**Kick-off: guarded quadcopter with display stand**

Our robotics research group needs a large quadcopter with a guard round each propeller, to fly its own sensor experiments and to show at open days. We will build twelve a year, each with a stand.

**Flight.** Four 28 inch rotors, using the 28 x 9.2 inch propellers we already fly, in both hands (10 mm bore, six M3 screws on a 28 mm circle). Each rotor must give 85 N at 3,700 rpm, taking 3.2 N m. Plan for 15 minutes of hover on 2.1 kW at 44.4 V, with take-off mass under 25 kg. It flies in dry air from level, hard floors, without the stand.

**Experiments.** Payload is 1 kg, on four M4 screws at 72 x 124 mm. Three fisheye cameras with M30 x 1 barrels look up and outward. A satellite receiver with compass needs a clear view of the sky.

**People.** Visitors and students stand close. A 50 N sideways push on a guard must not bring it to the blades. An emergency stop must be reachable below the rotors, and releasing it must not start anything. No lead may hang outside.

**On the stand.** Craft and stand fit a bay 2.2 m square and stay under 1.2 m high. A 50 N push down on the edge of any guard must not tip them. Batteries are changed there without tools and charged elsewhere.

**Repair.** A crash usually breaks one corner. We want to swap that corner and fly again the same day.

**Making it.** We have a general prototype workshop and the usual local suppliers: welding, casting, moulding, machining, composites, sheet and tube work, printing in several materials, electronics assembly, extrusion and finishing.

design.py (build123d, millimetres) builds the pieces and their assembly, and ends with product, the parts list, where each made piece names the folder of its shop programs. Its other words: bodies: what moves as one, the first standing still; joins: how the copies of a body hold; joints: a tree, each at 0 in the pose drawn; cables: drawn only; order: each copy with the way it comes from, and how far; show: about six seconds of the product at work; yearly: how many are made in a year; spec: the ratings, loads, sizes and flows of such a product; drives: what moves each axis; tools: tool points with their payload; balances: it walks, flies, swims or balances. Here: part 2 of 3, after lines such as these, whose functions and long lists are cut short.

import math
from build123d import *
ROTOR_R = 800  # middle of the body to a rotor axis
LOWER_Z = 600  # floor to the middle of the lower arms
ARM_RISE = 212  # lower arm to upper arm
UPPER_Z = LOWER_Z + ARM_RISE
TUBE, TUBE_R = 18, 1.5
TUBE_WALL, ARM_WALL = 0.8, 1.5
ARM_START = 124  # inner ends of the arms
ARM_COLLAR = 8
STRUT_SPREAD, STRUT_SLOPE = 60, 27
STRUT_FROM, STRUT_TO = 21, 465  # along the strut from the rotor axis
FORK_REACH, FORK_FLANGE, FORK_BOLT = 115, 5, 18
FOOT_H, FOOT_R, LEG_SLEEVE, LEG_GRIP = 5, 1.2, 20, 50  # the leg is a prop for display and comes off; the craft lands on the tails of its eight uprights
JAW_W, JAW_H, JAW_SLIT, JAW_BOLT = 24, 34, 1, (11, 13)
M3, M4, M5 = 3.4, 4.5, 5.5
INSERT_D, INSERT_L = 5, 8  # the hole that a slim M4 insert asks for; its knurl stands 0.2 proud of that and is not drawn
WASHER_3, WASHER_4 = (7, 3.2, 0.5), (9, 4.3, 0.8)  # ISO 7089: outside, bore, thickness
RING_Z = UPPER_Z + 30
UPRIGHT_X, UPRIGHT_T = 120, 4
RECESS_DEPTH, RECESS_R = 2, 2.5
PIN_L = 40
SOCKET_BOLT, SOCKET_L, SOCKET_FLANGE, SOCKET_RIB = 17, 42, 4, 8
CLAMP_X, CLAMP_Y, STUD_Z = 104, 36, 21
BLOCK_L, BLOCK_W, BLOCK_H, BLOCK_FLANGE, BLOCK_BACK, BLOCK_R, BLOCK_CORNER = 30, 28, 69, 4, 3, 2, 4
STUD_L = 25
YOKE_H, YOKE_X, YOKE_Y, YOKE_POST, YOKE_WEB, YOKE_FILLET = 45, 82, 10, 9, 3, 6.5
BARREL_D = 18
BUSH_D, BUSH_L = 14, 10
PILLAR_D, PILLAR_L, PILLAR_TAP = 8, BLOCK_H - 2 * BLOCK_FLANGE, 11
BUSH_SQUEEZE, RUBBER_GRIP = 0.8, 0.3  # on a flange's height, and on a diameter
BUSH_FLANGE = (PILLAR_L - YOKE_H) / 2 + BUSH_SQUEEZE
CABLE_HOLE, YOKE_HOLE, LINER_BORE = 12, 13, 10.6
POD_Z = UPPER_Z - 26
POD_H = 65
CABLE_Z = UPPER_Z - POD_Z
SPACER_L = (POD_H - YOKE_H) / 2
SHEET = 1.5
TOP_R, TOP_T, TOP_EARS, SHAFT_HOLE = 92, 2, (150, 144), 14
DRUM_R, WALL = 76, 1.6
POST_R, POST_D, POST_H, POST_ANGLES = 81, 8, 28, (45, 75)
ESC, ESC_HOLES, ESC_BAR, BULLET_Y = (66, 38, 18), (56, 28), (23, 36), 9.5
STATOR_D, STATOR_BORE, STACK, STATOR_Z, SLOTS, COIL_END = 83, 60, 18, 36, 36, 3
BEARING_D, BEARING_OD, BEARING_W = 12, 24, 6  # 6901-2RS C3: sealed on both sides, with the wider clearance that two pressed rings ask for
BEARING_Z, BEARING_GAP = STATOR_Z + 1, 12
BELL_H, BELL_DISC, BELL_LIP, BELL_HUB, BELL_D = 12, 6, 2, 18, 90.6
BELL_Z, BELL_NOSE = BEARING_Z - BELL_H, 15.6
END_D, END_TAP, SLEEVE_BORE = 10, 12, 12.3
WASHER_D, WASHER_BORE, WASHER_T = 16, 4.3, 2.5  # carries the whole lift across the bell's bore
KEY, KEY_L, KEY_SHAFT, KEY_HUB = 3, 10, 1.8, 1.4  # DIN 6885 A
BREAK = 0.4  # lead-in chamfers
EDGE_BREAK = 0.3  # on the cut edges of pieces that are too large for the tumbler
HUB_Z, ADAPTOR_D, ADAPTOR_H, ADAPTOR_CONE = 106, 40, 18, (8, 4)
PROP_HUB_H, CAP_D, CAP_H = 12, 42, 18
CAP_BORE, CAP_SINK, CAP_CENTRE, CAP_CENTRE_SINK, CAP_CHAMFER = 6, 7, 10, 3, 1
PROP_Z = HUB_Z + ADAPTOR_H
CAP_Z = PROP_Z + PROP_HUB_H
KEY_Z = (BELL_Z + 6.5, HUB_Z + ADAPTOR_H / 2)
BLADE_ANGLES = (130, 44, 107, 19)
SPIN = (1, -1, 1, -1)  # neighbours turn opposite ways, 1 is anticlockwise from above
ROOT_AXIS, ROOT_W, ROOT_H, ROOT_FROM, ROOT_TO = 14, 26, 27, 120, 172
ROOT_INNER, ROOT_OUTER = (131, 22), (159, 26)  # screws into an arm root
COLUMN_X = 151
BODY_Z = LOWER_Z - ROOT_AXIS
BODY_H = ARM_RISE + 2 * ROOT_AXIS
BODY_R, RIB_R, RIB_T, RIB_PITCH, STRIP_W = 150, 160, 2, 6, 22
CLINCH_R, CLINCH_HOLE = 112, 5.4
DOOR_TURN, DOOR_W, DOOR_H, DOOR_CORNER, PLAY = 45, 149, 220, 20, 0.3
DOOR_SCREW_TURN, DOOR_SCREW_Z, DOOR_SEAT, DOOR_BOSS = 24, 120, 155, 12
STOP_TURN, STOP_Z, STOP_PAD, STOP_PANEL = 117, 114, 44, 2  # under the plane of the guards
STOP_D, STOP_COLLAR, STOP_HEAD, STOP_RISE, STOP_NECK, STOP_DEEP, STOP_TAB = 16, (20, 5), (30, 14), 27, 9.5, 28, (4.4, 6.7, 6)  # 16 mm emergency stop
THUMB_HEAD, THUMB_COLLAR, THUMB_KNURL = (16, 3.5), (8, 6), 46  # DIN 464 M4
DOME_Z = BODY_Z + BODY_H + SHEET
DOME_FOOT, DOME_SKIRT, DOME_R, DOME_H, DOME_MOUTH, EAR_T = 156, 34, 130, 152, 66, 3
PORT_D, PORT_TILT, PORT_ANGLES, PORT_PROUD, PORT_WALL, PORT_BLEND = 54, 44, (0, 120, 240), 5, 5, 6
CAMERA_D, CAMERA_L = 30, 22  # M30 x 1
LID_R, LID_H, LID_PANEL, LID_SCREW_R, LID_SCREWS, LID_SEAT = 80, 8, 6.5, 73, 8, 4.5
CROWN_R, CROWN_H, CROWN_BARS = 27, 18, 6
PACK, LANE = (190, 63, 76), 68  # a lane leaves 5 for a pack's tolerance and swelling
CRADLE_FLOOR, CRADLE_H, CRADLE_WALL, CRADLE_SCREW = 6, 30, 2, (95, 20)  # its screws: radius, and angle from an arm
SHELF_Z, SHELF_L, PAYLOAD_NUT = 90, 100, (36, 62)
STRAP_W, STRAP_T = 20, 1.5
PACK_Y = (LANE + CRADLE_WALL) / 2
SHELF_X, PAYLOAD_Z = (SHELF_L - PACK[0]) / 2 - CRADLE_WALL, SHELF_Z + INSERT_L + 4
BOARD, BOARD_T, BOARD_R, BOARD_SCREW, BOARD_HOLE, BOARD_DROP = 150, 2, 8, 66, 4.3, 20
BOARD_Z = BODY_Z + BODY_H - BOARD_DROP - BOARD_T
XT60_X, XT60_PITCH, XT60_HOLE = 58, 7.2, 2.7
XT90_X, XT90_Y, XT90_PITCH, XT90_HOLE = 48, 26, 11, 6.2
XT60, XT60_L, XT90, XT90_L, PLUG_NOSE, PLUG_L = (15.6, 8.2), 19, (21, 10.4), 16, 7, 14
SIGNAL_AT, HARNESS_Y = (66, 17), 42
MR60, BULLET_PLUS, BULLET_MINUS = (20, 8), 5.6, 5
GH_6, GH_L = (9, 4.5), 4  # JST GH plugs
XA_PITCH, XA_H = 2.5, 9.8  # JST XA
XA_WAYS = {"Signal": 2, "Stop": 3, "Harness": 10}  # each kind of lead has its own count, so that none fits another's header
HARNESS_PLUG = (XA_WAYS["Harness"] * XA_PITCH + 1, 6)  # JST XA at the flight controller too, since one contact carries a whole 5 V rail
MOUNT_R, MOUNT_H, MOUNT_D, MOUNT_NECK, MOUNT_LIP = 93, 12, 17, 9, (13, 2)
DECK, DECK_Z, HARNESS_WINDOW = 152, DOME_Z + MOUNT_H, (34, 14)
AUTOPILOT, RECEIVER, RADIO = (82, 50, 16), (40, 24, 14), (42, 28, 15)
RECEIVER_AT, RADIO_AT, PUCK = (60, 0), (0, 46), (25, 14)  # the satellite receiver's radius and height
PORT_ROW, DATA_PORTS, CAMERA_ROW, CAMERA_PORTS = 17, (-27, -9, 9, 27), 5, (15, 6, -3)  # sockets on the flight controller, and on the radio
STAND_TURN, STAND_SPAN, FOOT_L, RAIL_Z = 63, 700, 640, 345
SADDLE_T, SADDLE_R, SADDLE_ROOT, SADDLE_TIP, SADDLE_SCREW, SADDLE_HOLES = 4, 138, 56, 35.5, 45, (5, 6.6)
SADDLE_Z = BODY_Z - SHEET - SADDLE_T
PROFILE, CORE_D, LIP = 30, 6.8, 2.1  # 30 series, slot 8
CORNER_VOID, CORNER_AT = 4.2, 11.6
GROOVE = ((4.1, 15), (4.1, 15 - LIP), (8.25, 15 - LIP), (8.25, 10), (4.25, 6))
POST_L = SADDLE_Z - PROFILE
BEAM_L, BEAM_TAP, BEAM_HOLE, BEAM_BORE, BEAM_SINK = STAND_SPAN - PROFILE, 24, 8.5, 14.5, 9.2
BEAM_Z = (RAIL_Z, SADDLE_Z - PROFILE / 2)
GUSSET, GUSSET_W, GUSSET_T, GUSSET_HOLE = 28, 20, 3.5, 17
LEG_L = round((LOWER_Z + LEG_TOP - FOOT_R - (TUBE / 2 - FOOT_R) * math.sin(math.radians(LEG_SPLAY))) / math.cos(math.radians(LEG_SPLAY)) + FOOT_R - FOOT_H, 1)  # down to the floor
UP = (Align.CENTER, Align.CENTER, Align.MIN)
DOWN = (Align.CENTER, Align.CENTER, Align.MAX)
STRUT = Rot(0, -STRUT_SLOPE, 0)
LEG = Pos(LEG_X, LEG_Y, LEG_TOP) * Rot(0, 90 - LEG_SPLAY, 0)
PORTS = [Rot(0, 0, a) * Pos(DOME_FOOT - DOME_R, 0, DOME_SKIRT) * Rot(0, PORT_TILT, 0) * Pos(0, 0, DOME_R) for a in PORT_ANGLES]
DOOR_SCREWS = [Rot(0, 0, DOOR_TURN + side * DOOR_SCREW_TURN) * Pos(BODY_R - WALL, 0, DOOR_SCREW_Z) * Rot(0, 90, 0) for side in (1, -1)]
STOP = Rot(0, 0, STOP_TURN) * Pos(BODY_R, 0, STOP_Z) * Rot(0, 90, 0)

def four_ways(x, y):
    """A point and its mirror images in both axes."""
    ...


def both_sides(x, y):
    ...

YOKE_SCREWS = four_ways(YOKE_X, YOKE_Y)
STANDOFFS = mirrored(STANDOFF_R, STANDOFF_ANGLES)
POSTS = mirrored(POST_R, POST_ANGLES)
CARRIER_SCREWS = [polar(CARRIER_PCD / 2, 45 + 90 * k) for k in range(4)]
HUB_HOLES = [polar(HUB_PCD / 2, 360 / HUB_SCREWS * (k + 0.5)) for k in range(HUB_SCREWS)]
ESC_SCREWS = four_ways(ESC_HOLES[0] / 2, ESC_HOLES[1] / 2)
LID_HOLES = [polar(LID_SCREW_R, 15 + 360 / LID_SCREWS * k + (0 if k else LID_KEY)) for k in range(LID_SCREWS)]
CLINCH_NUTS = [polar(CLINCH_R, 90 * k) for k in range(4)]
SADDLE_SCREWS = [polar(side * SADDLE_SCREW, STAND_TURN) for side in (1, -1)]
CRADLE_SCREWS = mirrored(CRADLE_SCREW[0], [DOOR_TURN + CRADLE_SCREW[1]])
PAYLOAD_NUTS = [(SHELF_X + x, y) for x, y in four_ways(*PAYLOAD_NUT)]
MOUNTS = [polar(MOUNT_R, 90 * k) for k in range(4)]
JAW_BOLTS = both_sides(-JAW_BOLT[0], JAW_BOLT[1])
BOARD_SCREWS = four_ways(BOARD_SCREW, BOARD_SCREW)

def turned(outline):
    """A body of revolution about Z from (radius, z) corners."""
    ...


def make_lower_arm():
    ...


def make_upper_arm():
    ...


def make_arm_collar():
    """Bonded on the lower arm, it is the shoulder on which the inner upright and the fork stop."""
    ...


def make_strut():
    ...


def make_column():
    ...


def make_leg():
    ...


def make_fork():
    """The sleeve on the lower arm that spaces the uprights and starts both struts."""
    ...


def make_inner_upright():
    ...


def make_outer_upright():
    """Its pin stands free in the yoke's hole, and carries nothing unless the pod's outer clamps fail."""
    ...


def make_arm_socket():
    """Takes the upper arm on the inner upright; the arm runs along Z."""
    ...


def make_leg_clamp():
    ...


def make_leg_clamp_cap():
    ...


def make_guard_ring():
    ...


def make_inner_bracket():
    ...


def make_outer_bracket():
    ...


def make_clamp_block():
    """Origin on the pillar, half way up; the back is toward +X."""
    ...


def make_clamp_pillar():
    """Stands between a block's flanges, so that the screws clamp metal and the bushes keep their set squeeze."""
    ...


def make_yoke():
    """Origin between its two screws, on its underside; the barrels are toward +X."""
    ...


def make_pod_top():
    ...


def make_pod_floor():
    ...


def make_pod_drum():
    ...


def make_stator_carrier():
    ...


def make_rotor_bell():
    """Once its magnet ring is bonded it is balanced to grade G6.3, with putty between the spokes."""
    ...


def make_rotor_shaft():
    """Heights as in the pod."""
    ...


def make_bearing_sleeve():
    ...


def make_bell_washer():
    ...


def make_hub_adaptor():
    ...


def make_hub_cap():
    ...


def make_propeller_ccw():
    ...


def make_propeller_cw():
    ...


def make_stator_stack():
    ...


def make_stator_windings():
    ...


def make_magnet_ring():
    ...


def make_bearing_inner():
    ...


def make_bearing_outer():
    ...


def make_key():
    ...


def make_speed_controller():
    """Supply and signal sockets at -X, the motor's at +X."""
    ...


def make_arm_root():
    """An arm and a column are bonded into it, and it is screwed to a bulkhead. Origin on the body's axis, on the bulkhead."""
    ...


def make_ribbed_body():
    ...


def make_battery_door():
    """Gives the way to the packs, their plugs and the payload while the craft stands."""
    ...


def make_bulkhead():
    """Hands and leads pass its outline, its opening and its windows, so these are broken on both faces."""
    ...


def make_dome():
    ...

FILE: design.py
def make_dome_cap():
    spigot = DOME_MOUTH - 0.3
    with BuildPart() as cap:
        with BuildSketch(Plane.XZ) as section:
            Polygon((0, LID_PANEL - 2), (spigot - 2, LID_PANEL - 2), (spigot - 2, -3), (spigot, -3), (spigot, 0), (LID_R, 0), (LID_R, LID_H),
                    (spigot + 1, LID_H), (spigot - 2, LID_PANEL), (0, LID_PANEL), align=None)
            fillet([v for v in section.vertices() if v.X > LID_R - 1 and v.Y > 1], 6)
        revolve(axis=Axis.Z)
        with BuildSketch(Plane.XY.offset(LID_PANEL)):  # the crown
            Circle(CROWN_R)
            Circle(CROWN_R - 4, mode=Mode.SUBTRACT)
            with PolarLocations(0, CROWN_BARS):
                Rectangle(CROWN_R - 2, 2.5, align=(Align.MIN, Align.CENTER))
        extrude(amount=CROWN_H - LID_PANEL)
        with Locations((0, 0, (CROWN_H + LID_PANEL) / 2 - 0.5)):
            with PolarLocations(CROWN_R - 2, CROWN_BARS, 180 / CROWN_BARS):
                Box(10, 15, 6.5, mode=Mode.SUBTRACT)
        with Locations(*[(x, y, LID_H) for x, y in LID_HOLES]):
            CounterBoreHole(M3 / 2, 3.1, LID_H - LID_SEAT)
    return cap.part


def make_battery_cradle():
    """Two lanes that run from the door, at +X, to an end stop, and a shelf over them for the payload."""
    front, rear, side, nose = PACK[0] / 2 + CRADLE_WALL, -PACK[0] / 2 - CRADLE_WALL, PACK_Y + LANE / 2 + CRADLE_WALL, BODY_R - WALL - PLAY
    top = SHELF_Z + CRADLE_WALL
    with BuildPart() as cradle:
        with BuildSketch(Plane.XZ):  # side walls, end stop and shelf
            Polygon((rear, 0), (front, 0), (front, CRADLE_H), (rear + SHELF_L + CRADLE_H, CRADLE_H), (rear + SHELF_L, top), (rear, top), align=None)
            with Locations((SHELF_X, SHELF_Z / 2 + 10)):
                RectangleRounded(SHELF_L - 30, SHELF_Z - 45, 10, mode=Mode.SUBTRACT)
        extrude(amount=side, both=True)
        with Locations((-PACK[0] / 2, 0, 0)):
            Box(2 * PACK[0], 2 * (side - CRADLE_WALL), SHELF_Z, align=(Align.MIN, Align.CENTER, Align.MIN), mode=Mode.SUBTRACT)
        with BuildSketch(Plane.XY.offset(SHELF_Z)):
            with Locations((SHELF_X, 0)):
                RectangleRounded(SHELF_L - 40, 2 * PAYLOAD_NUT[1] - 30, 10)
        extrude(amount=CRADLE_WALL, mode=Mode.SUBTRACT)
        with BuildSketch(Plane.XY.offset(CRADLE_FLOOR)):  # floor, out to the door
            Rectangle(2 * nose, 2 * PACK_Y + PACK[1])
            Circle(nose, mode=Mode.INTERSECT)
            with Locations((rear, 0)):
                Rectangle(nose, 2 * side, align=(Align.MAX, Align.CENTER), mode=Mode.SUBTRACT)
            Rectangle(2 * front, 2 * side)
        extrude(amount=-CRADLE_WALL)
        with BuildSketch():  # sill, on which the door shuts
            Circle(nose)
            Circle(nose - CRADLE_WALL, mode=Mode.SUBTRACT)
            Rectangle(BODY_R, 2 * PACK_Y + PACK[1], align=(Align.MIN, Align.CENTER), mode=Mode.INTERSECT)
        extrude(amount=CRADLE_FLOOR)
        with BuildSketch(Plane.XZ):  # the rib between the lanes rises from the sill
            Polygon((rear, 0), (nose - 1, 0), (nose - 1, CRADLE_FLOOR), (front, CRADLE_H), (rear, CRADLE_H), align=None)
        extrude(amount=CRADLE_WALL / 2, both=True)
        with BuildSketch(Plane.XY.offset(CRADLE_FLOOR)):  # lead-in
            Polygon((front - 10, side - CRADLE_WALL), (front - 10, CRADLE_WALL - side), (front, 0.8 - side), (front, side - 0.8), align=None)
            Rectangle(2 * nose, 2 * CRADLE_WALL, mode=Mode.SUBTRACT)
        extrude(amount=CRADLE_H, mode=Mode.SUBTRACT)
        with Locations(*four_ways(PACK[0] / 2 + 2, PACK_Y)):  # two gaps for each strap
            Box(4, STRAP_W + 2, SHELF_Z, align=UP, mode=Mode.SUBTRACT)
        with BuildSketch():
            for x, y in CRADLE_SCREWS:
                SlotCenterPoint((x, (y + math.copysign(side, y)) / 2), (x, y), 11)
            Rectangle(2 * front, 2 * side - 1, mode=Mode.SUBTRACT)
        extrude(amount=INSERT_L + 4)
        with Locations(*CRADLE_SCREWS):
            Cylinder(INSERT_D / 2, INSERT_L + 2, align=UP, mode=Mode.SUBTRACT)
        with Locations(*[(x, y, PAYLOAD_Z) for x, y in PAYLOAD_NUTS]):
            Cylinder(11 / 2, PAYLOAD_Z - SHELF_Z, align=DOWN)
            Hole(INSERT_D / 2, INSERT_L + 2)
    return cradle.part


def make_battery_pack():
    with BuildPart() as pack:
        with BuildSketch(Plane.YZ):
            RectangleRounded(PACK[1], PACK[2], 4, align=(Align.CENTER, Align.MIN))
        extrude(amount=PACK[0] / 2, both=True)
    return pack.part


def make_battery_strap():
    under = CRADLE_WALL
    with BuildPart() as strap:
        with BuildSketch(Plane.XZ):
            with Locations((0, (PACK[2] - under) / 2)):
                RectangleRounded(PACK[0] + 2 * STRAP_T, PACK[2] + under + 2 * STRAP_T, STRAP_T)
                Rectangle(PACK[0], PACK[2] + under, mode=Mode.SUBTRACT)
        extrude(amount=STRAP_W / 2, both=True)
    return strap.part


# ---------------------------------------------------------------- electronics

def make_power_board():
    with BuildPart() as board:
        with BuildSketch():
            RectangleRounded(BOARD, BOARD, BOARD_R)
            with Locations(*BOARD_SCREWS):
                Circle(BOARD_HOLE / 2, mode=Mode.SUBTRACT)
            with PolarLocations(0, 4):
                with Locations(*both_sides(XT60_X, XT60_PITCH / 2)):
                    Circle(XT60_HOLE / 2, mode=Mode.SUBTRACT)
            with Locations(*[(XT90_X, side * XT90_Y + y * XT90_PITCH / 2) for side in (1, -1) for y in (1, -1)]):
                Circle(XT90_HOLE / 2, mode=Mode.SUBTRACT)
        extrude(amount=BOARD_T)
    return board.part


def make_avionics_deck():
    with BuildPart() as deck:
        with BuildSketch():
            RectangleRounded(DECK, DECK, 10, rotation=45)
            with Locations(*MOUNTS):
                Circle(MOUNT_NECK / 2, mode=Mode.SUBTRACT)
            with Locations((0, -HARNESS_Y)):  # either plug of the harness passes
                RectangleRounded(*HARNESS_WINDOW, 4, mode=Mode.SUBTRACT)
        extrude(amount=SHEET)
    return deck.part


def keyed(width, height):
    """The section of a connector, with two corners cut so that it goes in one way only."""
    with BuildSketch() as section:
        Rectangle(width, height)
        chamfer(section.vertices().group_by(Axis.X)[0], height / 3.5)
    return section.sketch


def mouth(size):
    return keyed(size[0] - 2, size[1] - 2)


def plug(size, length=PLUG_L, depth=PLUG_NOSE):
    case, nose = keyed(*size), keyed(size[0] - 1.95, size[1] - 1.95)
    with BuildPart() as body:
        extrude(case, amount=length)
        extrude(nose, amount=-depth)
    return body.part


def make_arm_power_socket():
    """XT60 for boards, origin between its pins on the board."""
    plane = Plane.YZ.offset(-2).shift_origin((-2, 0, XT60[1] / 2))
    case, room = keyed(*XT60), mouth(XT60)
    with BuildPart() as socket:
        extrude(plane * case, amount=XT60_L)
        extrude(plane.offset(XT60_L) * room, amount=-PLUG_NOSE, mode=Mode.SUBTRACT)
        with Locations(*both_sides(0, XT60_PITCH / 2)):
            Cylinder(XT60_HOLE / 2 - 0.05, BOARD_T + 1, align=DOWN)
    return socket.part


def make_battery_socket():
    case, room = keyed(*XT90), mouth(XT90)
    with BuildPart() as socket:
        extrude(case, amount=XT90_L)
        extrude(Plane.XY.offset(XT90_L) * room, amount=-PLUG_NOSE, mode=Mode.SUBTRACT)
        with GridLocations(XT90_PITCH, 1, 2, 1):
            Cylinder(XT90_HOLE / 2 - 0.05, BOARD_T + 1, align=DOWN)
    return socket.part


def bullet(d):
    """A sleeved socket contact, slim enough to be drawn through the arm and the yoke; plus is too large for the minus hole."""
    return turned([(0, -PLUG_NOSE), (d / 2 - BREAK, -PLUG_NOSE), (d / 2, BREAK - PLUG_NOSE), (d / 2, PLUG_L), (0, PLUG_L)])


def xa_connector(ways):
    """An upright JST XA header with its latching plug in it."""
    with BuildPart() as connector:
        Box((ways + 1) * XA_PITCH, 6.4, 7.6, align=UP)
        Box(ways * XA_PITCH + 1, 4.2, XA_H, align=UP)
    return connector.part


def module(size, aerial=0, sockets=()):
    """sockets: the place on its top and the plug's size of each."""
    rooms = [Pos(0, 0, size[2]) * place * mouth(kind) for place, kind in sockets]
    with BuildPart() as case:
        with BuildSketch():
            RectangleRounded(size[0], size[1], 3)
        extrude(amount=size[2])
        chamfer(case.edges().group_by(Axis.Z)[-1], 1)
        if aerial:
            with Locations((6 - size[0] / 2, 0, size[2])):
                Cylinder(2.5, aerial, align=UP)
        for room in rooms:
            extrude(room, amount=-GH_L, mode=Mode.SUBTRACT)
    return case.part


DATA_SOCKETS, HARNESS_SOCKET, PAYLOAD_SOCKET = [Pos(x, PORT_ROW) for x in DATA_PORTS], Pos(0, -PORT_ROW), Pos(DATA_PORTS[0], -PORT_ROW)
CAMERA_SOCKETS = [Location((x, CAMERA_ROW), 90) for x in CAMERA_PORTS]


def make_flight_controller():
    return module(AUTOPILOT, sockets=[*[(place, GH_6) for place in (*DATA_SOCKETS, PAYLOAD_SOCKET)], (HARNESS_SOCKET, HARNESS_PLUG)])


def make_receiver():
    return module(RECEIVER, 30)


def make_radio():
    return module(RADIO, 55, [(place, GH_6) for place in CAMERA_SOCKETS])


def make_satellite_receiver():
    with BuildPart() as puck:
        Cylinder(*PUCK, align=UP)
        fillet(puck.edges().sort_by(Axis.Z)[-1], 5)
    return puck.part


def make_camera():
    with BuildPart() as camera:
        with BuildSketch(Plane.XZ):
            with BuildLine():
                Polyline((0, 8), (0, -CAMERA_L), (CAMERA_D / 2, -CAMERA_L), (CAMERA_D / 2, 0), (19, 0), (19, 2), (16, 3), (14, 3))
                RadiusArc((14, 3), (0, 8), -22.1)
            make_face()
        revolve(axis=Axis.Z)
    return camera.part


def make_stop_button():
    """Origin on the panel's face."""
    with BuildPart() as body:
        Cylinder(STOP_COLLAR[0] / 2, STOP_COLLAR[1], align=UP)
        fillet(body.edges().group_by(Axis.Z)[-1], 1.2)
        Cylinder(STOP_D / 2, STOP_NECK, align=DOWN)
        with Locations((0, 0, STOP_COLLAR[1])):
            Hole(0.42 * STOP_D, STOP_COLLAR[1])
    return body.part


def make_stop_button_head():
    with BuildPart() as head:
        with Locations((0, 0, STOP_RISE)):
            Cylinder(STOP_HEAD[0] / 2, STOP_HEAD[1], align=DOWN)
            fillet(head.edges().group_by(Axis.Z)[-1], STOP_HEAD[1] / 2)
            fillet(head.edges().group_by(Axis.Z)[0], 1.5)
            Cylinder(0.41 * STOP_D, STOP_RISE - STOP_COLLAR[1] + 0.8, align=DOWN)
    return head.part


def make_stop_button_nut():
    with BuildPart() as nut:
        with BuildSketch(Plane.XY.offset(-STOP_PANEL)):
            Circle(STOP_COLLAR[0] / 2)
            Circle(STOP_D / 2, mode=Mode.SUBTRACT)
            with PolarLocations(STOP_COLLAR[0] / 2, 12):
                Circle(1, mode=Mode.SUBTRACT)
        extrude(amount=-4)
    return nut.part


def make_stop_contacts():
    x, y, tab = STOP_TAB
    with BuildPart() as contacts:
        with BuildSketch(Plane.XY.offset(-STOP_NECK)):
            RectangleRounded(STOP_COLLAR[0], STOP_COLLAR[0], 2)
        extrude(amount=-6)
        with Locations((0, 0, -STOP_DEEP)):
            with GridLocations(2 * x, 1, 2, 1):
                Box(2 * x - 0.3, 17.8, STOP_DEEP - STOP_NECK - 6, align=UP)
            with GridLocations(2 * x, 2 * y, 2, 2):
                Box(2.8, 0.5, tab, align=DOWN)
    return contacts.part


def make_deck_mount():
    """A hollow damper ball. Four of 1.2 N/mm put the deck's 0.19 kg at 25 Hz, about half the rotors' speed in hover."""
    lip, neck, low, high = MOUNT_LIP[0] / 2, MOUNT_NECK / 2, -SHEET - MOUNT_LIP[1], MOUNT_H + SHEET + MOUNT_LIP[1]
    with BuildPart() as ball:
        with BuildSketch(Plane.XZ):
            with BuildLine():
                Polyline((lip, 0), (neck, 0), (neck, -SHEET), (lip, -SHEET), (lip - 1, low), (neck - 1.5, low), (neck - 1.5, 1.5))
                ThreePointArc((neck - 1.5, 1.5), (MOUNT_D / 2 - 1.2, MOUNT_H / 2), (neck - 1.5, MOUNT_H - 1.5))
                Polyline((neck - 1.5, MOUNT_H - 1.5), (neck - 1.5, high), (lip - 1, high), (lip, MOUNT_H + SHEET), (neck, MOUNT_H + SHEET), (neck, MOUNT_H), (lip, MOUNT_H))
                ThreePointArc((lip, MOUNT_H), (MOUNT_D / 2, MOUNT_H / 2), (lip, 0))
            make_face()
        revolve(axis=Axis.Z)
    return ball.part


# ---------------------------------------------------------------- stand

def profile_outline():
    side = [(PROFILE / 2, PROFILE / 2 - 1), (PROFILE / 2 - 1, PROFILE / 2), *GROOVE, *[(-u, v) for u, v in reversed(GROOVE)]]
    return [p for k in range(4) for p in [((u, v), (-v, u), (-u, -v), (v, -u))[k] for u, v in side]]


def profile(length, cross_holes=(), tapped=False, open_ends=()):
    with BuildPart() as bar:
        with BuildSketch(Plane.YZ):
            Polygon(*profile_outline(), align=None)
            Circle(CORE_D / 2, mode=Mode.SUBTRACT)
            with Locations(*four_ways(CORNER_AT, CORNER_AT)):
                Circle(CORNER_VOID / 2, mode=Mode.SUBTRACT)
        extrude(amount=length)
        for x in open_ends:  # every sawn edge of an end that a hand can reach is broken
            chamfer(bar.edges().filter_by_position(Axis.X, x - 0.01, x + 0.01), EDGE_BREAK)
        for x in cross_holes:
            with Locations((x, 0, PROFILE / 2)):  # the screw's head bears on the core
                CounterBoreHole(BEAM_HOLE / 2, BEAM_BORE / 2, BEAM_SINK)
        if tapped:  # M8 in both ends
            with Locations(Location((0, 0, 0), (0, -90, 0)), Location((length, 0, 0), (0, 90, 0))):
                Cylinder(8 / 2, BEAM_TAP, align=DOWN, mode=Mode.SUBTRACT)
    return bar.part


def make_stand_foot():
    return profile(FOOT_L, open_ends=(0, FOOT_L))


def make_stand_post():
    return profile(POST_L, [z - PROFILE for z in BEAM_Z], open_ends=(POST_L,))


def make_stand_beam():
    return profile(BEAM_L, tapped=True)


def make_stand_saddle():
    """A cross on the top beam. The lower bulkhead lies on it, with each tip between the heads of two screws."""
    root, tip, waist = SADDLE_ROOT / 2, SADDLE_TIP / 2, ROOT_INNER[0] - 6
    with BuildPart() as cross:
        with BuildSketch() as outline:
            with PolarLocations(0, 4):
                Polygon((0, -root), (root, -root), (waist, -tip), (SADDLE_R, -tip), (SADDLE_R, tip), (waist, tip), (root, root), (0, root), align=None)
            fillet([v for v in outline.vertices() if Vector(v).length < SADDLE_ROOT], 15)
            fillet([v for v in outline.vertices() if Vector(v).length > SADDLE_R], 4)
            for holes, d in zip((CLINCH_NUTS, SADDLE_SCREWS), SADDLE_HOLES):
                with Locations(*holes):
                    Circle(d / 2, mode=Mode.SUBTRACT)
        extrude(amount=SADDLE_T)
    return cross.part


def make_corner_bracket():
    with BuildPart() as bracket:
        with BuildSketch(Plane.XZ):
            Polygon((0, 0), (GUSSET, 0), (GUSSET, GUSSET_T), (GUSSET_T, GUSSET), (0, GUSSET), align=None)
        extrude(amount=GUSSET_W / 2, both=True)
        with Locations((GUSSET_T, 0, GUSSET_T)):
            Box(GUSSET, GUSSET_W - 5, GUSSET, align=(Align.MIN, Align.CENTER, Align.MIN), mode=Mode.SUBTRACT)
        with Locations((GUSSET_HOLE, 0, 0), Location((0, 0, GUSSET_HOLE), (0, 90, 0))):
            Cylinder(3.3, GUSSET_T, align=UP, mode=Mode.SUBTRACT)
    return bracket.part


def make_hammer_nut():
    with BuildPart() as nut:
        with BuildSketch(Plane.YZ):
            Polygon((-8, 0), (-8, -2.4), (-6.2, -4.2), (6.2, -4.2), (8, -2.4), (8, 0), align=None)
        extrude(amount=3.9, both=True)
        Box(7.8, 7.8, 1.6, align=UP)
        Hole(6 / 2)
    return nut.part


# ---------------------------------------------------------------- standard parts

def sleeve_of(outside, bore, length):
    with BuildPart() as sleeve:
        Cylinder(outside / 2, length, align=UP)
        Hole(bore / 2)
    return sleeve.part


def hexagon_of(flats, bore, length):
    with BuildPart() as nut:
        with BuildSketch():
            RegularPolygon(flats / 2, 6, major_radius=False)
            Circle(bore / 2, mode=Mode.SUBTRACT)
        extrude(amount=length)
    return nut.part


def screw(d, length, head, key, depth):
    """head: its outline from the shank outward and up; key and depth: the hexagon socket."""
    blank = turned([(0, -length), (0.39 * d, -length), (d / 2, 0.12 * d - length), *head, (0, head[-1][1])])
    with BuildPart() as part:
        add(blank)
        with BuildSketch(Plane.XY.offset(head[-1][1])):
            RegularPolygon(key / 2, 6, major_radius=False)
        extrude(amount=-depth, mode=Mode.SUBTRACT)
    return part.part


def button_screw(d, length):
    across, key = {3: (5.7, 2), 4: (7.6, 2.5), 5: (9.5, 3), 6: (10.5, 4), 8: (14, 5)}[d]
    r, h = across / 2, 0.55 * d
    return screw(d, length, [(d / 2, 0), (r, 0), (r, 0.15 * h), (0.9 * r, 0.42 * h), (0.7 * r, 0.78 * h), (0.47 * r, h)], key, 0.6 * h)


def cap_screw(d, length):
    across, key = {3: (5.5, 2.5), 5: (8.5, 4)}[d]
    return screw(d, length, [(d / 2, 0), (across / 2, 0), (across / 2, 0.9 * d), (0.45 * across, d)], key, 0.55 * d)


def thumb_screw(length):
    (across, thick), (collar, rise) = THUMB_HEAD, THUMB_COLLAR
    with BuildPart() as part:
        add(turned([(0, -length), (2 - BREAK, -length), (2, BREAK - length), (2, 0), (collar / 2, 0), (collar / 2, rise), (across / 2, rise), (across / 2, rise + thick), (0, rise + thick)]))
        with BuildSketch(Plane.XY.offset(rise)):
            with PolarLocations(across / 2, THUMB_KNURL):
                Rectangle(0.6, 0.6, rotation=45)
        extrude(amount=thick, mode=Mode.SUBTRACT)
    return part.part


def make_cap_screw_tapping():
    with BuildPart() as part:
        add(turned([(0, -13), (0.3, -13), (1.45, -10.7), (1.45, 0), (2.75, 0), (2.75, 1.4), (1.8, 2.4), (0, 2.4)]))
        with Locations((0, 0, 2.4)):
            Box(3, 0.6, 1.3, align=DOWN, mode=Mode.SUBTRACT)
            Box(0.6, 3, 1.3, align=DOWN, mode=Mode.SUBTRACT)
    return part.part


def lock_nut(d):
    flats, height = {3: (5.5, 4), 4: (7, 5), 5: (8, 6.2)}[d]
    with BuildPart() as nut:
        add(hexagon_of(flats, d, 0.8 * d))
        with Locations((0, 0, 0.8 * d)):
            Cone(0.47 * flats, 0.4 * flats, height - 0.8 * d, align=UP)
        Hole(d / 2)
    return nut.part


def make_board_standoff():
    with BuildPart() as standoff:
        Cylinder(0.59 * 7, BOARD_DROP, align=UP)
        chamfer(standoff.edges().filter_by(GeomType.CIRCLE), 0.08 * 7)
        with BuildSketch():
            RegularPolygon(7 / 2, 6, major_radius=False, rotation=30)
        extrude(amount=BOARD_DROP, mode=Mode.INTERSECT)
        Cylinder(4 / 2, BOARD_DROP, align=UP, mode=Mode.SUBTRACT)
    return standoff.part


def make_insert():
    return turned([(2, 0), (INSERT_D / 2, 0), (INSERT_D / 2, -INSERT_L), (2, -INSERT_L)])


def make_clinch_nut():
    return turned([(2, -0.9), (CLINCH_HOLE / 2, -0.9), (CLINCH_HOLE / 2, 0), (3.95, 0), (3.95, 2), (2, 2)])


def make_pod_bush():
    """Drawn free: its flange is squeezed by the block, and it grips in the yoke and on the pillar."""
    bore, body = (PILLAR_D - RUBBER_GRIP) / 2, (BUSH_D + RUBBER_GRIP) / 2
    return turned([(bore, -BUSH_L), (body, -BUSH_L), (body, 0), (BARREL_D / 2, 0), (BARREL_D / 2, BUSH_FLANGE), (bore, BUSH_FLANGE)])


def make_cable_bush():
    inner, outer = LINER_BORE / 2, YOKE_HOLE / 2 + 0.02
    return turned([(inner, -YOKE_POST), (outer - BREAK, -YOKE_POST), (outer, BREAK - YOKE_POST), (outer, 0), (outer + 1.5, 0), (outer + 1.5, 1), (inner + BREAK, 1), (inner, 1 - BREAK)])


def make_leg_foot():
    with BuildPart() as foot:
        with BuildSketch():
            RectangleRounded(TUBE, TUBE, TUBE_R)
        extrude(amount=FOOT_H)
        fillet(foot.edges().group_by(Axis.Z)[-1], FOOT_R)
        with BuildSketch():
            RectangleRounded(TUBE - 2 * TUBE_WALL + RUBBER_GRIP, TUBE - 2 * TUBE_WALL + RUBBER_GRIP, 1)
        extrude(amount=-12)
    return foot.part


# ---------------------------------------------------------------- where the copies stand

FLIP, ALONG_X, BACK_X = Rot(180, 0, 0), Rot(0, 90, 0), Rot(0, -90, 0)
ON_END = Plane.YZ.location  # stands a flat piece across X, with its Y upward
ARMS = [Rot(0, 0, 90 * k) for k in range(4)]
PODS = [arm * Pos(ROTOR_R, 0, POD_Z) for arm in ARMS]
ROTORS = [Pos(pod.position) * Rot(0, 0, angle) for pod, angle in zip(PODS, BLADE_ANGLES)]
FORKS = [arm * Pos(ROTOR_R, 0, LOWER_Z) for arm in ARMS]
RINGS = [arm * Pos(ROTOR_R, 0, RING_Z) for arm in ARMS]
TWO_ENDS = [Rot(0, 0, 0), Rot(0, 0, 180)]  # outer, inner
SPREAD = [Rot(0, 0, STRUT_SPREAD), Rot(0, 0, -STRUT_SPREAD)]
ROOTS = [arm * place for place in (Pos(0, 0, BODY_Z), Pos(0, 0, BODY_Z + BODY_H) * FLIP) for arm in ARMS]
STAND = Rot(0, 0, STAND_TURN)
BODY = Pos(0, 0, BODY_Z)
CRADLE = BODY * Rot(0, 0, DOOR_TURN)


def each(parents, *children):
    return [parent * child for parent in parents for child in children]


def at(points, z=0, turn=Location()):
    return [Pos(x, y, z) * turn for x, y in points]


POD_ENDS, FORK_ENDS = each(PODS, *TWO_ENDS), each(FORKS, *TWO_ENDS)
CLAMPS = each(POD_ENDS, *at(both_sides(CLAMP_X, CLAMP_Y), POD_H / 2))
STUDS = each(CLAMPS, *[Pos(UPRIGHT_X - CLAMP_X, 0, z) for z in (STUD_Z, -STUD_Z)])
FORK_BOLTS = each(FORK_ENDS, *[Pos(UPRIGHT_X, 0, z) for z in (FORK_BOLT, -FORK_BOLT)])
ARM_SOCKETS = each(FORK_ENDS[1::2], Pos(UPRIGHT_X + UPRIGHT_T, 0, ARM_RISE) * ON_END)
SOCKET_BOLTS = each(ARM_SOCKETS, Pos(SOCKET_BOLT, 0), Pos(-SOCKET_BOLT, 0))
BEARINGS = [Pos(0, 0, BEARING_Z), Pos(0, 0, BEARING_Z + BEARING_W + BEARING_GAP)]
STAND_ENDS = each([STAND], *[end * Pos(STAND_SPAN / 2, 0) for end in TWO_ENDS])
CORNERS = each(STAND_ENDS, *[Rot(0, 0, a) * Pos(PROFILE / 2, 0, PROFILE) for a in (90, -90)])  # four on the feet
CORNERS += each(STAND_ENDS, Pos(-PROFILE / 2, 0, BEAM_Z[1] - PROFILE / 2) * Rot(0, 180, 0))  # and two under the top beam, against its twist
CORNER_HOLES = each(CORNERS, Pos(GUSSET_HOLE, 0, 0), Pos(0, 0, GUSSET_HOLE) * ALONG_X)
CAMERAS = each([Pos(0, 0, DOME_Z)], *PORTS)
LID = Pos(0, 0, DOME_Z + DOME_H)
LEG_ARM = ARMS[2] * Pos(0, 0, LOWER_Z)
LEG_CLAMP = LEG_ARM * Pos(ROTOR_R - UPRIGHT_X - UPRIGHT_T - ARM_COLLAR, 0, 0)
JAW_FACES = each([LEG_CLAMP], *[Pos(x, side * JAW_W / 2, z) * Rot(-90 * side, 0, 0) for side in (1, -1) for x, z in JAW_BOLTS])
ESC_OUT, ESC_IN = [each(PODS, end * Pos(ESC[0] / 2, 0, ESC[2] / 2) * ON_END) for end in TWO_ENDS]
BOARD_TOP, DECK_TOP = BOARD_Z + BOARD_T, DECK_Z + SHEET
AUTOPILOT_TOP, RADIO_TOP = Pos(0, 0, DECK_TOP + AUTOPILOT[2]), Pos(*RADIO_AT, DECK_TOP + RADIO[2])
BATTERY_SOCKETS = at(both_sides(XT90_X, XT90_Y), BOARD_Z, FLIP * Rot(0, 0, -90))

PLACES = {
    "Stand foot": each(STAND_ENDS, Rot(0, 0, 90) * Pos(-FOOT_L / 2, 0, PROFILE / 2)),
    "Stand post": each(STAND_ENDS, Pos(0, 0, PROFILE) * Rot(0, 0, 180) * BACK_X),
    "Stand beam": [STAND * Pos(-BEAM_L / 2, 0, z) for z in BEAM_Z],
    "Beam screw": each(STAND_ENDS, *[Pos(PROFILE / 2 - BEAM_SINK, 0, z) * ALONG_X for z in BEAM_Z]),
    "Corner bracket": CORNERS,
    "Corner screw, thread lock": each(CORNER_HOLES, Pos(0, 0, GUSSET_T)),
    "Hammer nut": each(CORNER_HOLES, Pos(0, 0, -LIP)),
    "Stand saddle": [Pos(0, 0, SADDLE_Z)],
    "Saddle screw, thread lock": at(SADDLE_SCREWS, SADDLE_Z + SADDLE_T),
    "Saddle nut": at(SADDLE_SCREWS, SADDLE_Z - LIP, STAND),
    "Stand thumb screw": at(CLINCH_NUTS, SADDLE_Z, FLIP),
    "Bulkhead": [Pos(0, 0, BODY_Z - SHEET), Pos(0, 0, BODY_Z + BODY_H)],
    "Arm root": ROOTS,
    "Root insert": each(ROOTS, *at(both_sides(*ROOT_INNER) + both_sides(*ROOT_OUTER), 0, FLIP)),
    "Bulkhead screw, thread lock": each(ROOTS[:4], *at(both_sides(*ROOT_INNER) + both_sides(*ROOT_OUTER), -SHEET, FLIP)) + each(ROOTS[4:], *at(both_sides(*ROOT_INNER), -SHEET, FLIP)),
    "Column": each(ARMS, Pos(COLUMN_X, 0, BODY_Z + ROOT_H) * BACK_X),
    "Ribbed body": [BODY],
    "Battery door": [BODY],
    "Door insert": each([BODY], *DOOR_SCREWS),
    "Door screw, thread lock": each(each([BODY], *DOOR_SCREWS), Pos(0, 0, DOOR_SEAT - BODY_R + WALL)),
    "Dome": [Pos(0, 0, DOME_Z)],
    "Dome screw, thread lock": each(ROOTS[4:], *at(both_sides(*ROOT_OUTER), -SHEET - EAR_T, FLIP)),
    "Dome cap": [LID],
    "Dome cap screw": each([LID], *at(LID_HOLES, LID_SEAT)),
    "Stop button": [BODY * STOP],
    "Stop button head": [BODY * STOP],
    "Stop button nut": [BODY * STOP],
    "Stop contacts": [BODY * STOP],
    "Camera": CAMERAS,
    "Camera nut": each(CAMERAS, Pos(0, 0, -PORT_WALL) * FLIP),
    "Clinch nut": at(CLINCH_NUTS, BODY_Z),
    "Battery cradle": [CRADLE],
    "Cradle insert": each([CRADLE], *at(CRADLE_SCREWS, 0, FLIP)),
    "Cradle screw, thread lock": each([CRADLE], *at(CRADLE_SCREWS, -SHEET, FLIP)),
    "Payload nut": each([CRADLE], *at(PAYLOAD_NUTS, PAYLOAD_Z)),
    "Battery pack": each([CRADLE], *at(both_sides(0, PACK_Y), CRADLE_FLOOR)),
    "Battery strap": each([CRADLE], *at(both_sides(0, PACK_Y), CRADLE_FLOOR)),
    "Power board": [Pos(0, 0, BOARD_Z)],
    "Board standoff": at(BOARD_SCREWS, BOARD_TOP),

    "Board screw, thread lock": at(BOARD_SCREWS, BOARD_Z, FLIP) + at(BOARD_SCREWS, DOME_Z),
    "Battery socket": BATTERY_SOCKETS,
    "Battery plug": each(BATTERY_SOCKETS, Pos(0, 0, XT90_L)),
    "Arm power socket": each(ARMS, Pos(XT60_X, 0, BOARD_TOP)),
    "Arm power plug": each(ARMS, Pos(XT60_X - 2 + XT60_L, 0, BOARD_TOP + XT60[1] / 2) * ON_END),
    "Signal connector": each(ARMS, Pos(*SIGNAL_AT, BOARD_TOP) * Rot(0, 0, 90)),
    "Stop connector": [Pos(0, HARNESS_Y, BOARD_TOP)],
    "Harness connector": [Pos(0, -HARNESS_Y, BOARD_TOP)],
    "Deck mount": at(MOUNTS, DOME_Z),
    "Avionics deck": [Pos(0, 0, DECK_Z)],
    "Flight controller": [Pos(0, 0, DECK_TOP)],
    "Harness plug": [AUTOPILOT_TOP * HARNESS_SOCKET],
    "Data plug": each([AUTOPILOT_TOP], *DATA_SOCKETS),
    "Camera plug": each([RADIO_TOP], *CAMERA_SOCKETS),
    "Receiver": [Pos(*RECEIVER_AT, DECK_TOP) * Rot(0, 0, 90)],
    "Radio": [Pos(*RADIO_AT, DECK_TOP)],
    "Satellite receiver": [LID * Pos(0, 0, LID_PANEL - 2 - PUCK[1])],
    "Lower arm": each(ARMS, Pos(ARM_START, 0, LOWER_Z)),
    "Upper arm": each(ARMS, Pos(ARM_START, 0, UPPER_Z)),
    "Arm collar": each(FORKS, Pos(-UPRIGHT_X - UPRIGHT_T, 0, 0)),
    "Fork": FORKS,
    "Outer upright": each(FORK_ENDS[0::2], Pos(UPRIGHT_X, 0, 0) * ON_END),
    "Inner upright": each(FORK_ENDS[1::2], Pos(UPRIGHT_X, 0, 0) * ON_END),
    "Limit pin": each(FORKS, Pos(UPRIGHT_X + UPRIGHT_T - RECESS_DEPTH, 0, ARM_RISE) * ALONG_X),
    "Limit pin nut": each(FORKS, Pos(UPRIGHT_X, 0, ARM_RISE) * BACK_X),
    "Fork bolt": each(FORK_BOLTS, Pos(UPRIGHT_T, 0, 0) * ALONG_X),
    "Fork washer": each(FORK_BOLTS, Pos(-FORK_FLANGE, 0, 0) * BACK_X),
    "Fork nut": each(FORK_BOLTS, Pos(-FORK_FLANGE - WASHER_4[2], 0, 0) * BACK_X * Rot(0, 0, 30)),
    "Arm socket": ARM_SOCKETS,
    "Socket washer": each(SOCKET_BOLTS, Pos(0, 0, SOCKET_FLANGE)),
    "Socket bolt": each(SOCKET_BOLTS, Pos(0, 0, SOCKET_FLANGE + WASHER_3[2])),
    "Socket nut": each(SOCKET_BOLTS, Pos(0, 0, -UPRIGHT_T) * FLIP),
    "Strut": each(each(FORKS, *SPREAD), STRUT * Pos(STRUT_FROM, 0, 0)),
    "Inner bracket": each(RINGS, TWO_ENDS[1]),
    "Outer bracket": each(RINGS, *SPREAD),
    "Guard ring": RINGS,
    "Leg clamp": [LEG_CLAMP],
    "Leg clamp cap": [LEG_CLAMP],
    "Leg washer": JAW_FACES,
    "Leg bolt": each(JAW_FACES[:2], Pos(0, 0, WASHER_3[2])),
    "Leg nut": each(JAW_FACES[2:], Pos(0, 0, WASHER_3[2])),
    "Leg": [LEG_ARM * LEG],
    "Leg foot": [LEG_ARM * LEG * Pos(LEG_L, 0, 0) * ALONG_X],
    "Clamp block": CLAMPS,
    "Clamp stud": each(STUDS, Pos(-BLOCK_BACK, 0, 0) * BACK_X),
    "Clamp nut": each(STUDS, Pos(UPRIGHT_T, 0, 0) * ALONG_X),
    "Clamp pillar": each(CLAMPS, Pos(0, 0, -PILLAR_L / 2)),
    "Clamp bolt, thread lock": each(CLAMPS, Pos(0, 0, BLOCK_H / 2), FLIP * Pos(0, 0, BLOCK_H / 2)),
    "Pod bush": each(CLAMPS, Pos(0, 0, YOKE_H / 2), FLIP * Pos(0, 0, YOKE_H / 2)),
    "Yoke": each(POD_ENDS, Pos(YOKE_X, 0, SPACER_L)),
    "Cable bush": each(POD_ENDS, Pos(YOKE_X - YOKE_POST / 2, 0, CABLE_Z) * BACK_X),
    "Yoke spacer": each(PODS, *at(YOKE_SCREWS, 0), *at(YOKE_SCREWS, POD_H - SPACER_L)),
    "Yoke screw, thread lock": each(PODS, *at(YOKE_SCREWS, -SHEET, FLIP), *at(YOKE_SCREWS, POD_H + TOP_T)),
    "Pod floor": each(PODS, Pos(0, 0, -SHEET)),
    "Pod top": each(PODS, Pos(0, 0, POD_H)),
    "Pod standoff": each(PODS, *at(STANDOFFS)),
    "Standoff screw, thread lock": each(PODS, *at(STANDOFFS, -SHEET, FLIP), *at(STANDOFFS, POD_H + TOP_T)),
    "Pod drum": PODS,
    "Drum bolt": each(PODS, *at(POSTS, POST_H)),
    "Drum nut": each(PODS, *at(POSTS, -SHEET, FLIP)),
    "Speed controller": PODS,
    "Plus bullet": each(ESC_IN, Pos(-BULLET_Y, 0)),
    "Minus bullet": each(ESC_IN, Pos(BULLET_Y, 0)),
    "Signal plug": ESC_IN,
    "Phase plug": ESC_OUT,
    "Controller screw, thread lock": each(PODS, *at(ESC_SCREWS, -SHEET, FLIP)),
    "Stator carrier": each(PODS, Pos(0, 0, STATOR_Z)),
    "Carrier screw, thread lock": each(PODS, *at(CARRIER_SCREWS, POD_H + TOP_T)),
    "Motor stator": each(PODS, Pos(0, 0, STATOR_Z)),
    "Motor windings": each(PODS, Pos(0, 0, STATOR_Z)),
    "Bearing outer ring": each(PODS, *BEARINGS),
    "Bearing inner ring": each(ROTORS, *BEARINGS),
    "Bearing sleeve": each(ROTORS, Pos(0, 0, BEARING_Z + BEARING_W)),
    "Rotor shaft": ROTORS,
    "Key": each(ROTORS, *[Pos(END_D / 2 - KEY_SHAFT, 0, z) * ALONG_X for z in KEY_Z]),
    "Rotor bell": each(ROTORS, Pos(0, 0, BELL_Z)),
    "Motor rotor": each(ROTORS, Pos(0, 0, BELL_Z + BELL_LIP)),
    "Bell washer": each(ROTORS, Pos(0, 0, BELL_Z) * FLIP),
    "Bell screw, thread lock": each(ROTORS, Pos(0, 0, BELL_Z - WASHER_T) * FLIP),
    "Hub adaptor": each(ROTORS, Pos(0, 0, HUB_Z)),
    "Propeller CCW": each(ROTORS[0::2], Pos(0, 0, PROP_Z)),
    "Propeller CW": each(ROTORS[1::2], Pos(0, 0, PROP_Z)),
    "Hub cap": each(ROTORS, Pos(0, 0, CAP_Z)),
    "Hub screw, thread lock": each(ROTORS, *at(HUB_HOLES, CAP_Z + CAP_H - CAP_SINK)),
    "Shaft screw, thread lock": each(ROTORS, Pos(0, 0, CAP_Z + CAP_H - CAP_CENTRE_SINK)),
}


def placed(name, piece):
    return [place * piece for place in PLACES[name]]


if __name__ == "__main__":
    assembly = Compound(children=[
        *placed("Stand foot", make_stand_foot()),  # Stand foot
        *placed("Stand post", make_stand_post()),  # Stand post
        *placed("Stand beam", make_stand_beam()),  # Stand beam
        *placed("Beam screw", button_screw(8, 40)),  # Beam screw
        *placed("Corner bracket", make_corner_bracket()),  # Corner bracket
        *placed("Corner screw, thread lock", button_screw(6, 12)),  # Corner screw, thread lock
        *placed("Hammer nut", make_hammer_nut()),  # Hammer nut
        *placed("Stand saddle", make_stand_saddle()),  # Stand saddle
        *placed("Saddle screw, thread lock", button_screw(6, 12)),  # Saddle screw, thread lock
        *placed("Saddle nut", make_hammer_nut()),  # Saddle nut
        *placed("Stand thumb screw", thumb_screw(10)),  # Stand thumb screw
        *placed("Bulkhead", make_bulkhead()),  # Bulkhead
        *placed("Arm root", make_arm_root()),  # Arm root
        *placed("Root insert", make_insert()),  # Root insert
        *placed("Bulkhead screw, thread lock", button_screw(4, 8)),  # Bulkhead screw, thread lock
        *placed("Column", make_column()),  # Column
        *placed("Ribbed body", make_ribbed_body()),  # Ribbed body
        *placed("Battery door", make_battery_door()),  # Battery door
        *placed("Door insert", make_insert()),  # Door insert
        *placed("Door screw, thread lock", thumb_screw(16)),  # Door screw, thread lock
        *placed("Dome", make_dome()),  # Dome
        *placed("Dome screw, thread lock", button_screw(4, 12)),  # Dome screw, thread lock
        *placed("Dome cap", make_dome_cap()),  # Dome cap
        *placed("Dome cap screw", make_cap_screw_tapping()),  # Dome cap screw
        *placed("Stop button", make_stop_button()),  # Stop button
        *placed("Stop button head", make_stop_button_head()),  # Stop button head
        *placed("Stop button nut", make_stop_button_nut()),  # Stop button nut
        *placed("Stop contacts", make_stop_contacts()),  # Stop contacts
        *placed("Camera", make_camera()),  # Camera
        *placed("Camera nut", hexagon_of(35, CAMERA_D, 4)),  # Camera nut
        *placed("Clinch nut", make_clinch_nut()),  # Clinch nut
        *placed("Payload nut", make_insert()),  # Payload nut
        *placed("Battery cradle", make_battery_cradle()),  # Battery cradle
        *placed("Cradle insert", make_insert()),  # Cradle insert
        *placed("Cradle screw, thread lock", button_screw(4, 8)),  # Cradle screw, thread lock
        *placed("Battery pack", make_battery_pack()),  # Battery pack
        *placed("Battery strap", make_battery_strap()),  # Battery strap
        *placed("Power board", make_power_board()),  # Power board
        *placed("Board standoff", make_board_standoff()),  # Board standoff
        *placed("Board screw, thread lock", button_screw(4, 8)),  # Board screw, thread lock
        *placed("Battery socket", make_battery_socket()),  # Battery socket
        *placed("Battery plug", plug(XT90)),  # Battery plug
        *placed("Arm power socket", make_arm_power_socket()),  # Arm power socket
        *placed("Arm power plug", plug(XT60)),  # Arm power plug
        *placed("Signal connector", xa_connector(XA_WAYS["Signal"])),  # Signal connector
        *placed("Stop connector", xa_connector(XA_WAYS["Stop"])),  # Stop connector
        *placed("Harness connector", xa_connector(XA_WAYS["Harness"])),  # Harness connector
        *placed("Deck mount", make_deck_mount()),  # Deck mount
        *placed("Avionics deck", make_avionics_deck()),  # Avionics deck
        *placed("Flight controller", make_flight_controller()),  # Flight controller
        *placed("Harness plug", plug(HARNESS_PLUG, GH_L, GH_L)),  # Harness plug
        *placed("Data plug", plug(GH_6, GH_L, GH_L)),  # Data plug
        *placed("Camera plug", plug(GH_6, GH_L, GH_L)),  # Camera plug
        *placed("Receiver", make_receiver()),  # Receiver
        *placed("Radio", make_radio()),  # Radio
        *placed("Satellite receiver", make_satellite_receiver()),  # Satellite receiver
        *placed("Lower arm", make_lower_arm()),  # Lower arm
        *placed("Upper arm", make_upper_arm()),  # Upper arm
        *placed("Arm collar", make_arm_collar()),  # Arm collar
        *placed("Fork", make_fork()),  # Fork
        *placed("Outer upright", make_outer_upright()),  # Outer upright
        *placed("Inner upright", make_inner_upright()),  # Inner upright
        *placed("Limit pin", button_screw(5, PIN_L)),  # Limit pin
        *placed("Limit pin nut", lock_nut(5)),  # Limit pin nut
        *placed("Fork bolt", button_screw(4, 16)),  # Fork bolt
        *placed("Fork washer", sleeve_of(*WASHER_4)),  # Fork washer
        *placed("Fork nut", lock_nut(4)),  # Fork nut
        *placed("Arm socket", make_arm_socket()),  # Arm socket
        *placed("Socket bolt", cap_screw(3, 14)),  # Socket bolt
        *placed("Socket washer", sleeve_of(*WASHER_3)),  # Socket washer
        *placed("Socket nut", lock_nut(3)),  # Socket nut
        *placed("Strut", make_strut()),  # Strut
        *placed("Inner bracket", make_inner_bracket()),  # Inner bracket
        *placed("Outer bracket", make_outer_bracket()),  # Outer bracket
        *placed("Guard ring", make_guard_ring()),  # Guard ring
        *placed("Leg clamp", make_leg_clamp()),  # Leg clamp
        *placed("Leg clamp cap", make_leg_clamp_cap()),  # Leg clamp cap
        *placed("Leg washer", sleeve_of(*WASHER_3)),  # Leg washer
        *placed("Leg bolt", cap_screw(3, 30)),  # Leg bolt
        *placed("Leg nut", lock_nut(3)),  # Leg nut
        *placed("Leg", make_leg()),  # Leg
        *placed("Leg foot", make_leg_foot()),  # Leg foot
        *placed("Clamp block", make_clamp_block()),  # Clamp block
        *placed("Clamp stud", button_screw(4, STUD_L)),  # Clamp stud
        *placed("Clamp nut", lock_nut(4)),  # Clamp nut
        *placed("Clamp pillar", make_clamp_pillar()),  # Clamp pillar
        *placed("Clamp bolt, thread lock", cap_screw(5, 12)),  # Clamp bolt, thread lock
        *placed("Pod bush", make_pod_bush()),  # Pod bush
        *placed("Yoke", make_yoke()),  # Yoke
        *placed("Cable bush", make_cable_bush()),  # Cable bush
        *placed("Yoke spacer", sleeve_of(8, 4.3, SPACER_L)),  # Yoke spacer
        *placed("Yoke screw, thread lock", button_screw(4, 20)),  # Yoke screw, thread lock
        *placed("Pod floor", make_pod_floor()),  # Pod floor
        *placed("Pod top", make_pod_top()),  # Pod top
        *placed("Pod standoff", sleeve_of(5, 3, POD_H)),  # Pod standoff
        *placed("Standoff screw, thread lock", button_screw(3, 8)),  # Standoff screw, thread lock
        *placed("Pod drum", make_pod_drum()),  # Pod drum
        *placed("Drum bolt", cap_screw(3, 35)),  # Drum bolt
        *placed("Drum nut", lock_nut(3)),  # Drum nut
        *placed("Speed controller", make_speed_controller()),  # Speed controller
        *placed("Plus bullet", bullet(BULLET_PLUS)),  # Plus bullet
        *placed("Minus bullet", bullet(BULLET_MINUS)),  # Minus bullet
        *placed("Signal plug", plug(GH_6, GH_L, GH_L)),  # Signal plug
        *placed("Phase plug", plug(MR60)),  # Phase plug
        *placed("Controller screw, thread lock", button_screw(3, 6)),  # Controller screw, thread lock
        *placed("Stator carrier", make_stator_carrier()),  # Stator carrier
        *placed("Carrier screw, thread lock", button_screw(4, 10)),  # Carrier screw, thread lock
        *placed("Motor stator", make_stator_stack()),  # Motor stator
        *placed("Motor windings", make_stator_windings()),  # Motor windings
        *placed("Bearing outer ring", make_bearing_outer()),  # Bearing outer ring
        *placed("Bearing inner ring", make_bearing_inner()),  # Bearing inner ring
        *placed("Bearing sleeve", make_bearing_sleeve()),  # Bearing sleeve
        *placed("Rotor shaft", make_rotor_shaft()),  # Rotor shaft
        *placed("Key", make_key()),  # Key
        *placed("Rotor bell", make_rotor_bell()),  # Rotor bell
        *placed("Motor rotor", make_magnet_ring()),  # Motor rotor
        *placed("Bell washer", make_bell_washer()),  # Bell washer
        *placed("Bell screw, thread lock", button_screw(4, 12)),  # Bell screw, thread lock
        *placed("Hub adaptor", make_hub_adaptor()),  # Hub adaptor
        *placed("Propeller CCW", make_propeller_ccw()),  # Propeller CCW
        *placed("Propeller CW", make_propeller_cw()),  # Propeller CW
        *placed("Hub cap", make_hub_cap()),  # Hub cap
        *placed("Hub screw, thread lock", cap_screw(3, 30)),  # Hub screw, thread lock
        *placed("Shaft screw, thread lock", button_screw(4, 20)),  # Shaft screw, thread lock
    ])


# ---------------------------------------------------------------- the product

def copies(name, part=0, parts=1):
    """The names of a piece's copies; with parts, the share that belongs to one arm or end."""
    count = len(PLACES[name]) // parts
    return [f"{name}-{part * count + k + 1}" for k in range(count)]


def way(frame, *direction):
    return [round(v, 4) + 0 for v in (frame * Pos(*direction)).position - frame.position]


def put(names, direction=None, travel=30):
    return {"put": names, "from": direction, "travel": travel} if direction else {"put": names}


def from_own(name, names, direction, travel=30):
    """Steps for copies that each come along a direction of their own frame; those that share it share a step."""
    steps = {}
    for copy in names:
        steps.setdefault(tuple(way(PLACES[name][int(copy.rpartition("-")[2]) - 1], *direction)), []).append(copy)
    return [put(some, list(d), travel) for d, some in steps.items()]


ABOVE, BELOW = [0, 0, 1], [0, 0, -1]
PROPELLERS = [f"Propeller {'CCW' if hand > 0 else 'CW'}-{k // 2 + 1}" for k, hand in enumerate(SPIN)]
ESC_PLUGS = ("Phase plug", "Signal plug", "Plus bullet", "Minus bullet")
ROTOR_PIECES = ("Bearing inner ring", "Bearing sleeve", "Rotor shaft", "Key", "Rotor bell", "Motor rotor", "Bell washer", "Bell screw, thread lock",
                "Hub adaptor", "Hub cap", "Hub screw, thread lock", "Shaft screw, thread lock")
# The stand is screwed to the airframe; for flight its four thumb screws come out, and the leg comes off
BODIES = {"airframe": [c for name in PLACES if name not in ROTOR_PIECES and not name.startswith("Propeller") for c in copies(name)],
          **{f"rotor {k + 1}": [c for name in ROTOR_PIECES for c in copies(name, k, 4)] + [PROPELLERS[k]] for k in range(4)}}


def pairs(name, other, kind):
    """Joins each copy of a piece to the copy of the other piece that it belongs to."""
    mine, theirs = copies(name), copies(other)
    return [[copy, theirs[k * len(theirs) // len(mine)], kind] for k, copy in enumerate(mine)]


JOINS = [
    *pairs("Root insert", "Arm root", "press"), *pairs("Door insert", "Ribbed body", "press"),  # knurled, and melted in
    *pairs("Cradle insert", "Battery cradle", "press"), *pairs("Payload nut", "Battery cradle", "press"),
    *[[nut, "Bulkhead-1", "press"] for nut in copies("Clinch nut")],  # clinched: the metal flows into a groove in the shank
    # Tubes are bonded with epoxy. An arm with its roots, column and guard is one spare part, held by eight screws
    *[[f"{tube}-{k % 4 + 1}", root, "glue"] for k, root in enumerate(copies("Arm root")) for tube in ("Column", "Lower arm" if k < 4 else "Upper arm")],
    *pairs("Fork", "Lower arm", "glue"), *pairs("Arm collar", "Lower arm", "glue"), *pairs("Arm socket", "Upper arm", "glue"), *pairs("Strut", "Fork", "glue"),
    *pairs("Outer bracket", "Strut", "glue"), *pairs("Inner bracket", "Upper arm", "glue"),
    *pairs("Outer bracket", "Guard ring", "glue"), *pairs("Inner bracket", "Guard ring", "glue"),  # bedded in polyurethane, which a blade cuts when a ring is changed
    ["Leg-1", "Leg clamp-1", "glue"], ["Leg foot-1", "Leg-1", "press"],
    *pairs("Motor stator", "Stator carrier", "glue"), *pairs("Motor rotor", "Rotor bell", "glue"),
    # The carrier's land and the clamped inner rings locate the bearings; retaining compound keeps the outer rings from creeping when hot
    *pairs("Bearing outer ring", "Stator carrier", "press"), *pairs("Bearing inner ring", "Rotor shaft", "press"),
    *pairs("Key", "Rotor shaft", "press"), *pairs("Pod bush", "Yoke", "press"), *[[mount, plate, "snap"] for mount in copies("Deck mount") for plate in ("Avionics deck-1", "Bulkhead-2")],
    *pairs("Cable bush", "Yoke", "press"),  # its flange is shut in by the drum
    *[join for name in ("Battery socket", "Arm power socket", "Signal connector", "Stop connector", "Harness connector") for join in pairs(name, "Power board", "solder")],
    # Plugs are held by their sprung contacts or latches, and pulled by hand
    *pairs("Battery plug", "Battery socket", "press"), *pairs("Arm power plug", "Arm power socket", "press"),
    *[join for name in ESC_PLUGS for join in pairs(name, "Speed controller", "press")],
    *pairs("Harness plug", "Flight controller", "press"), *pairs("Data plug", "Flight controller", "press"), *pairs("Camera plug", "Radio", "press"),
    *[[f"{name}-1", "Avionics deck-1", "glue"] for name in ("Flight controller", "Receiver", "Radio")],  # double-sided foam tape
    ["Satellite receiver-1", "Dome cap-1", "glue"],  # the same tape
    *pairs("Battery strap", "Battery pack", "tie"), *pairs("Battery strap", "Battery cradle", "tie"),  # drawn tight and closed by hook and loop
]
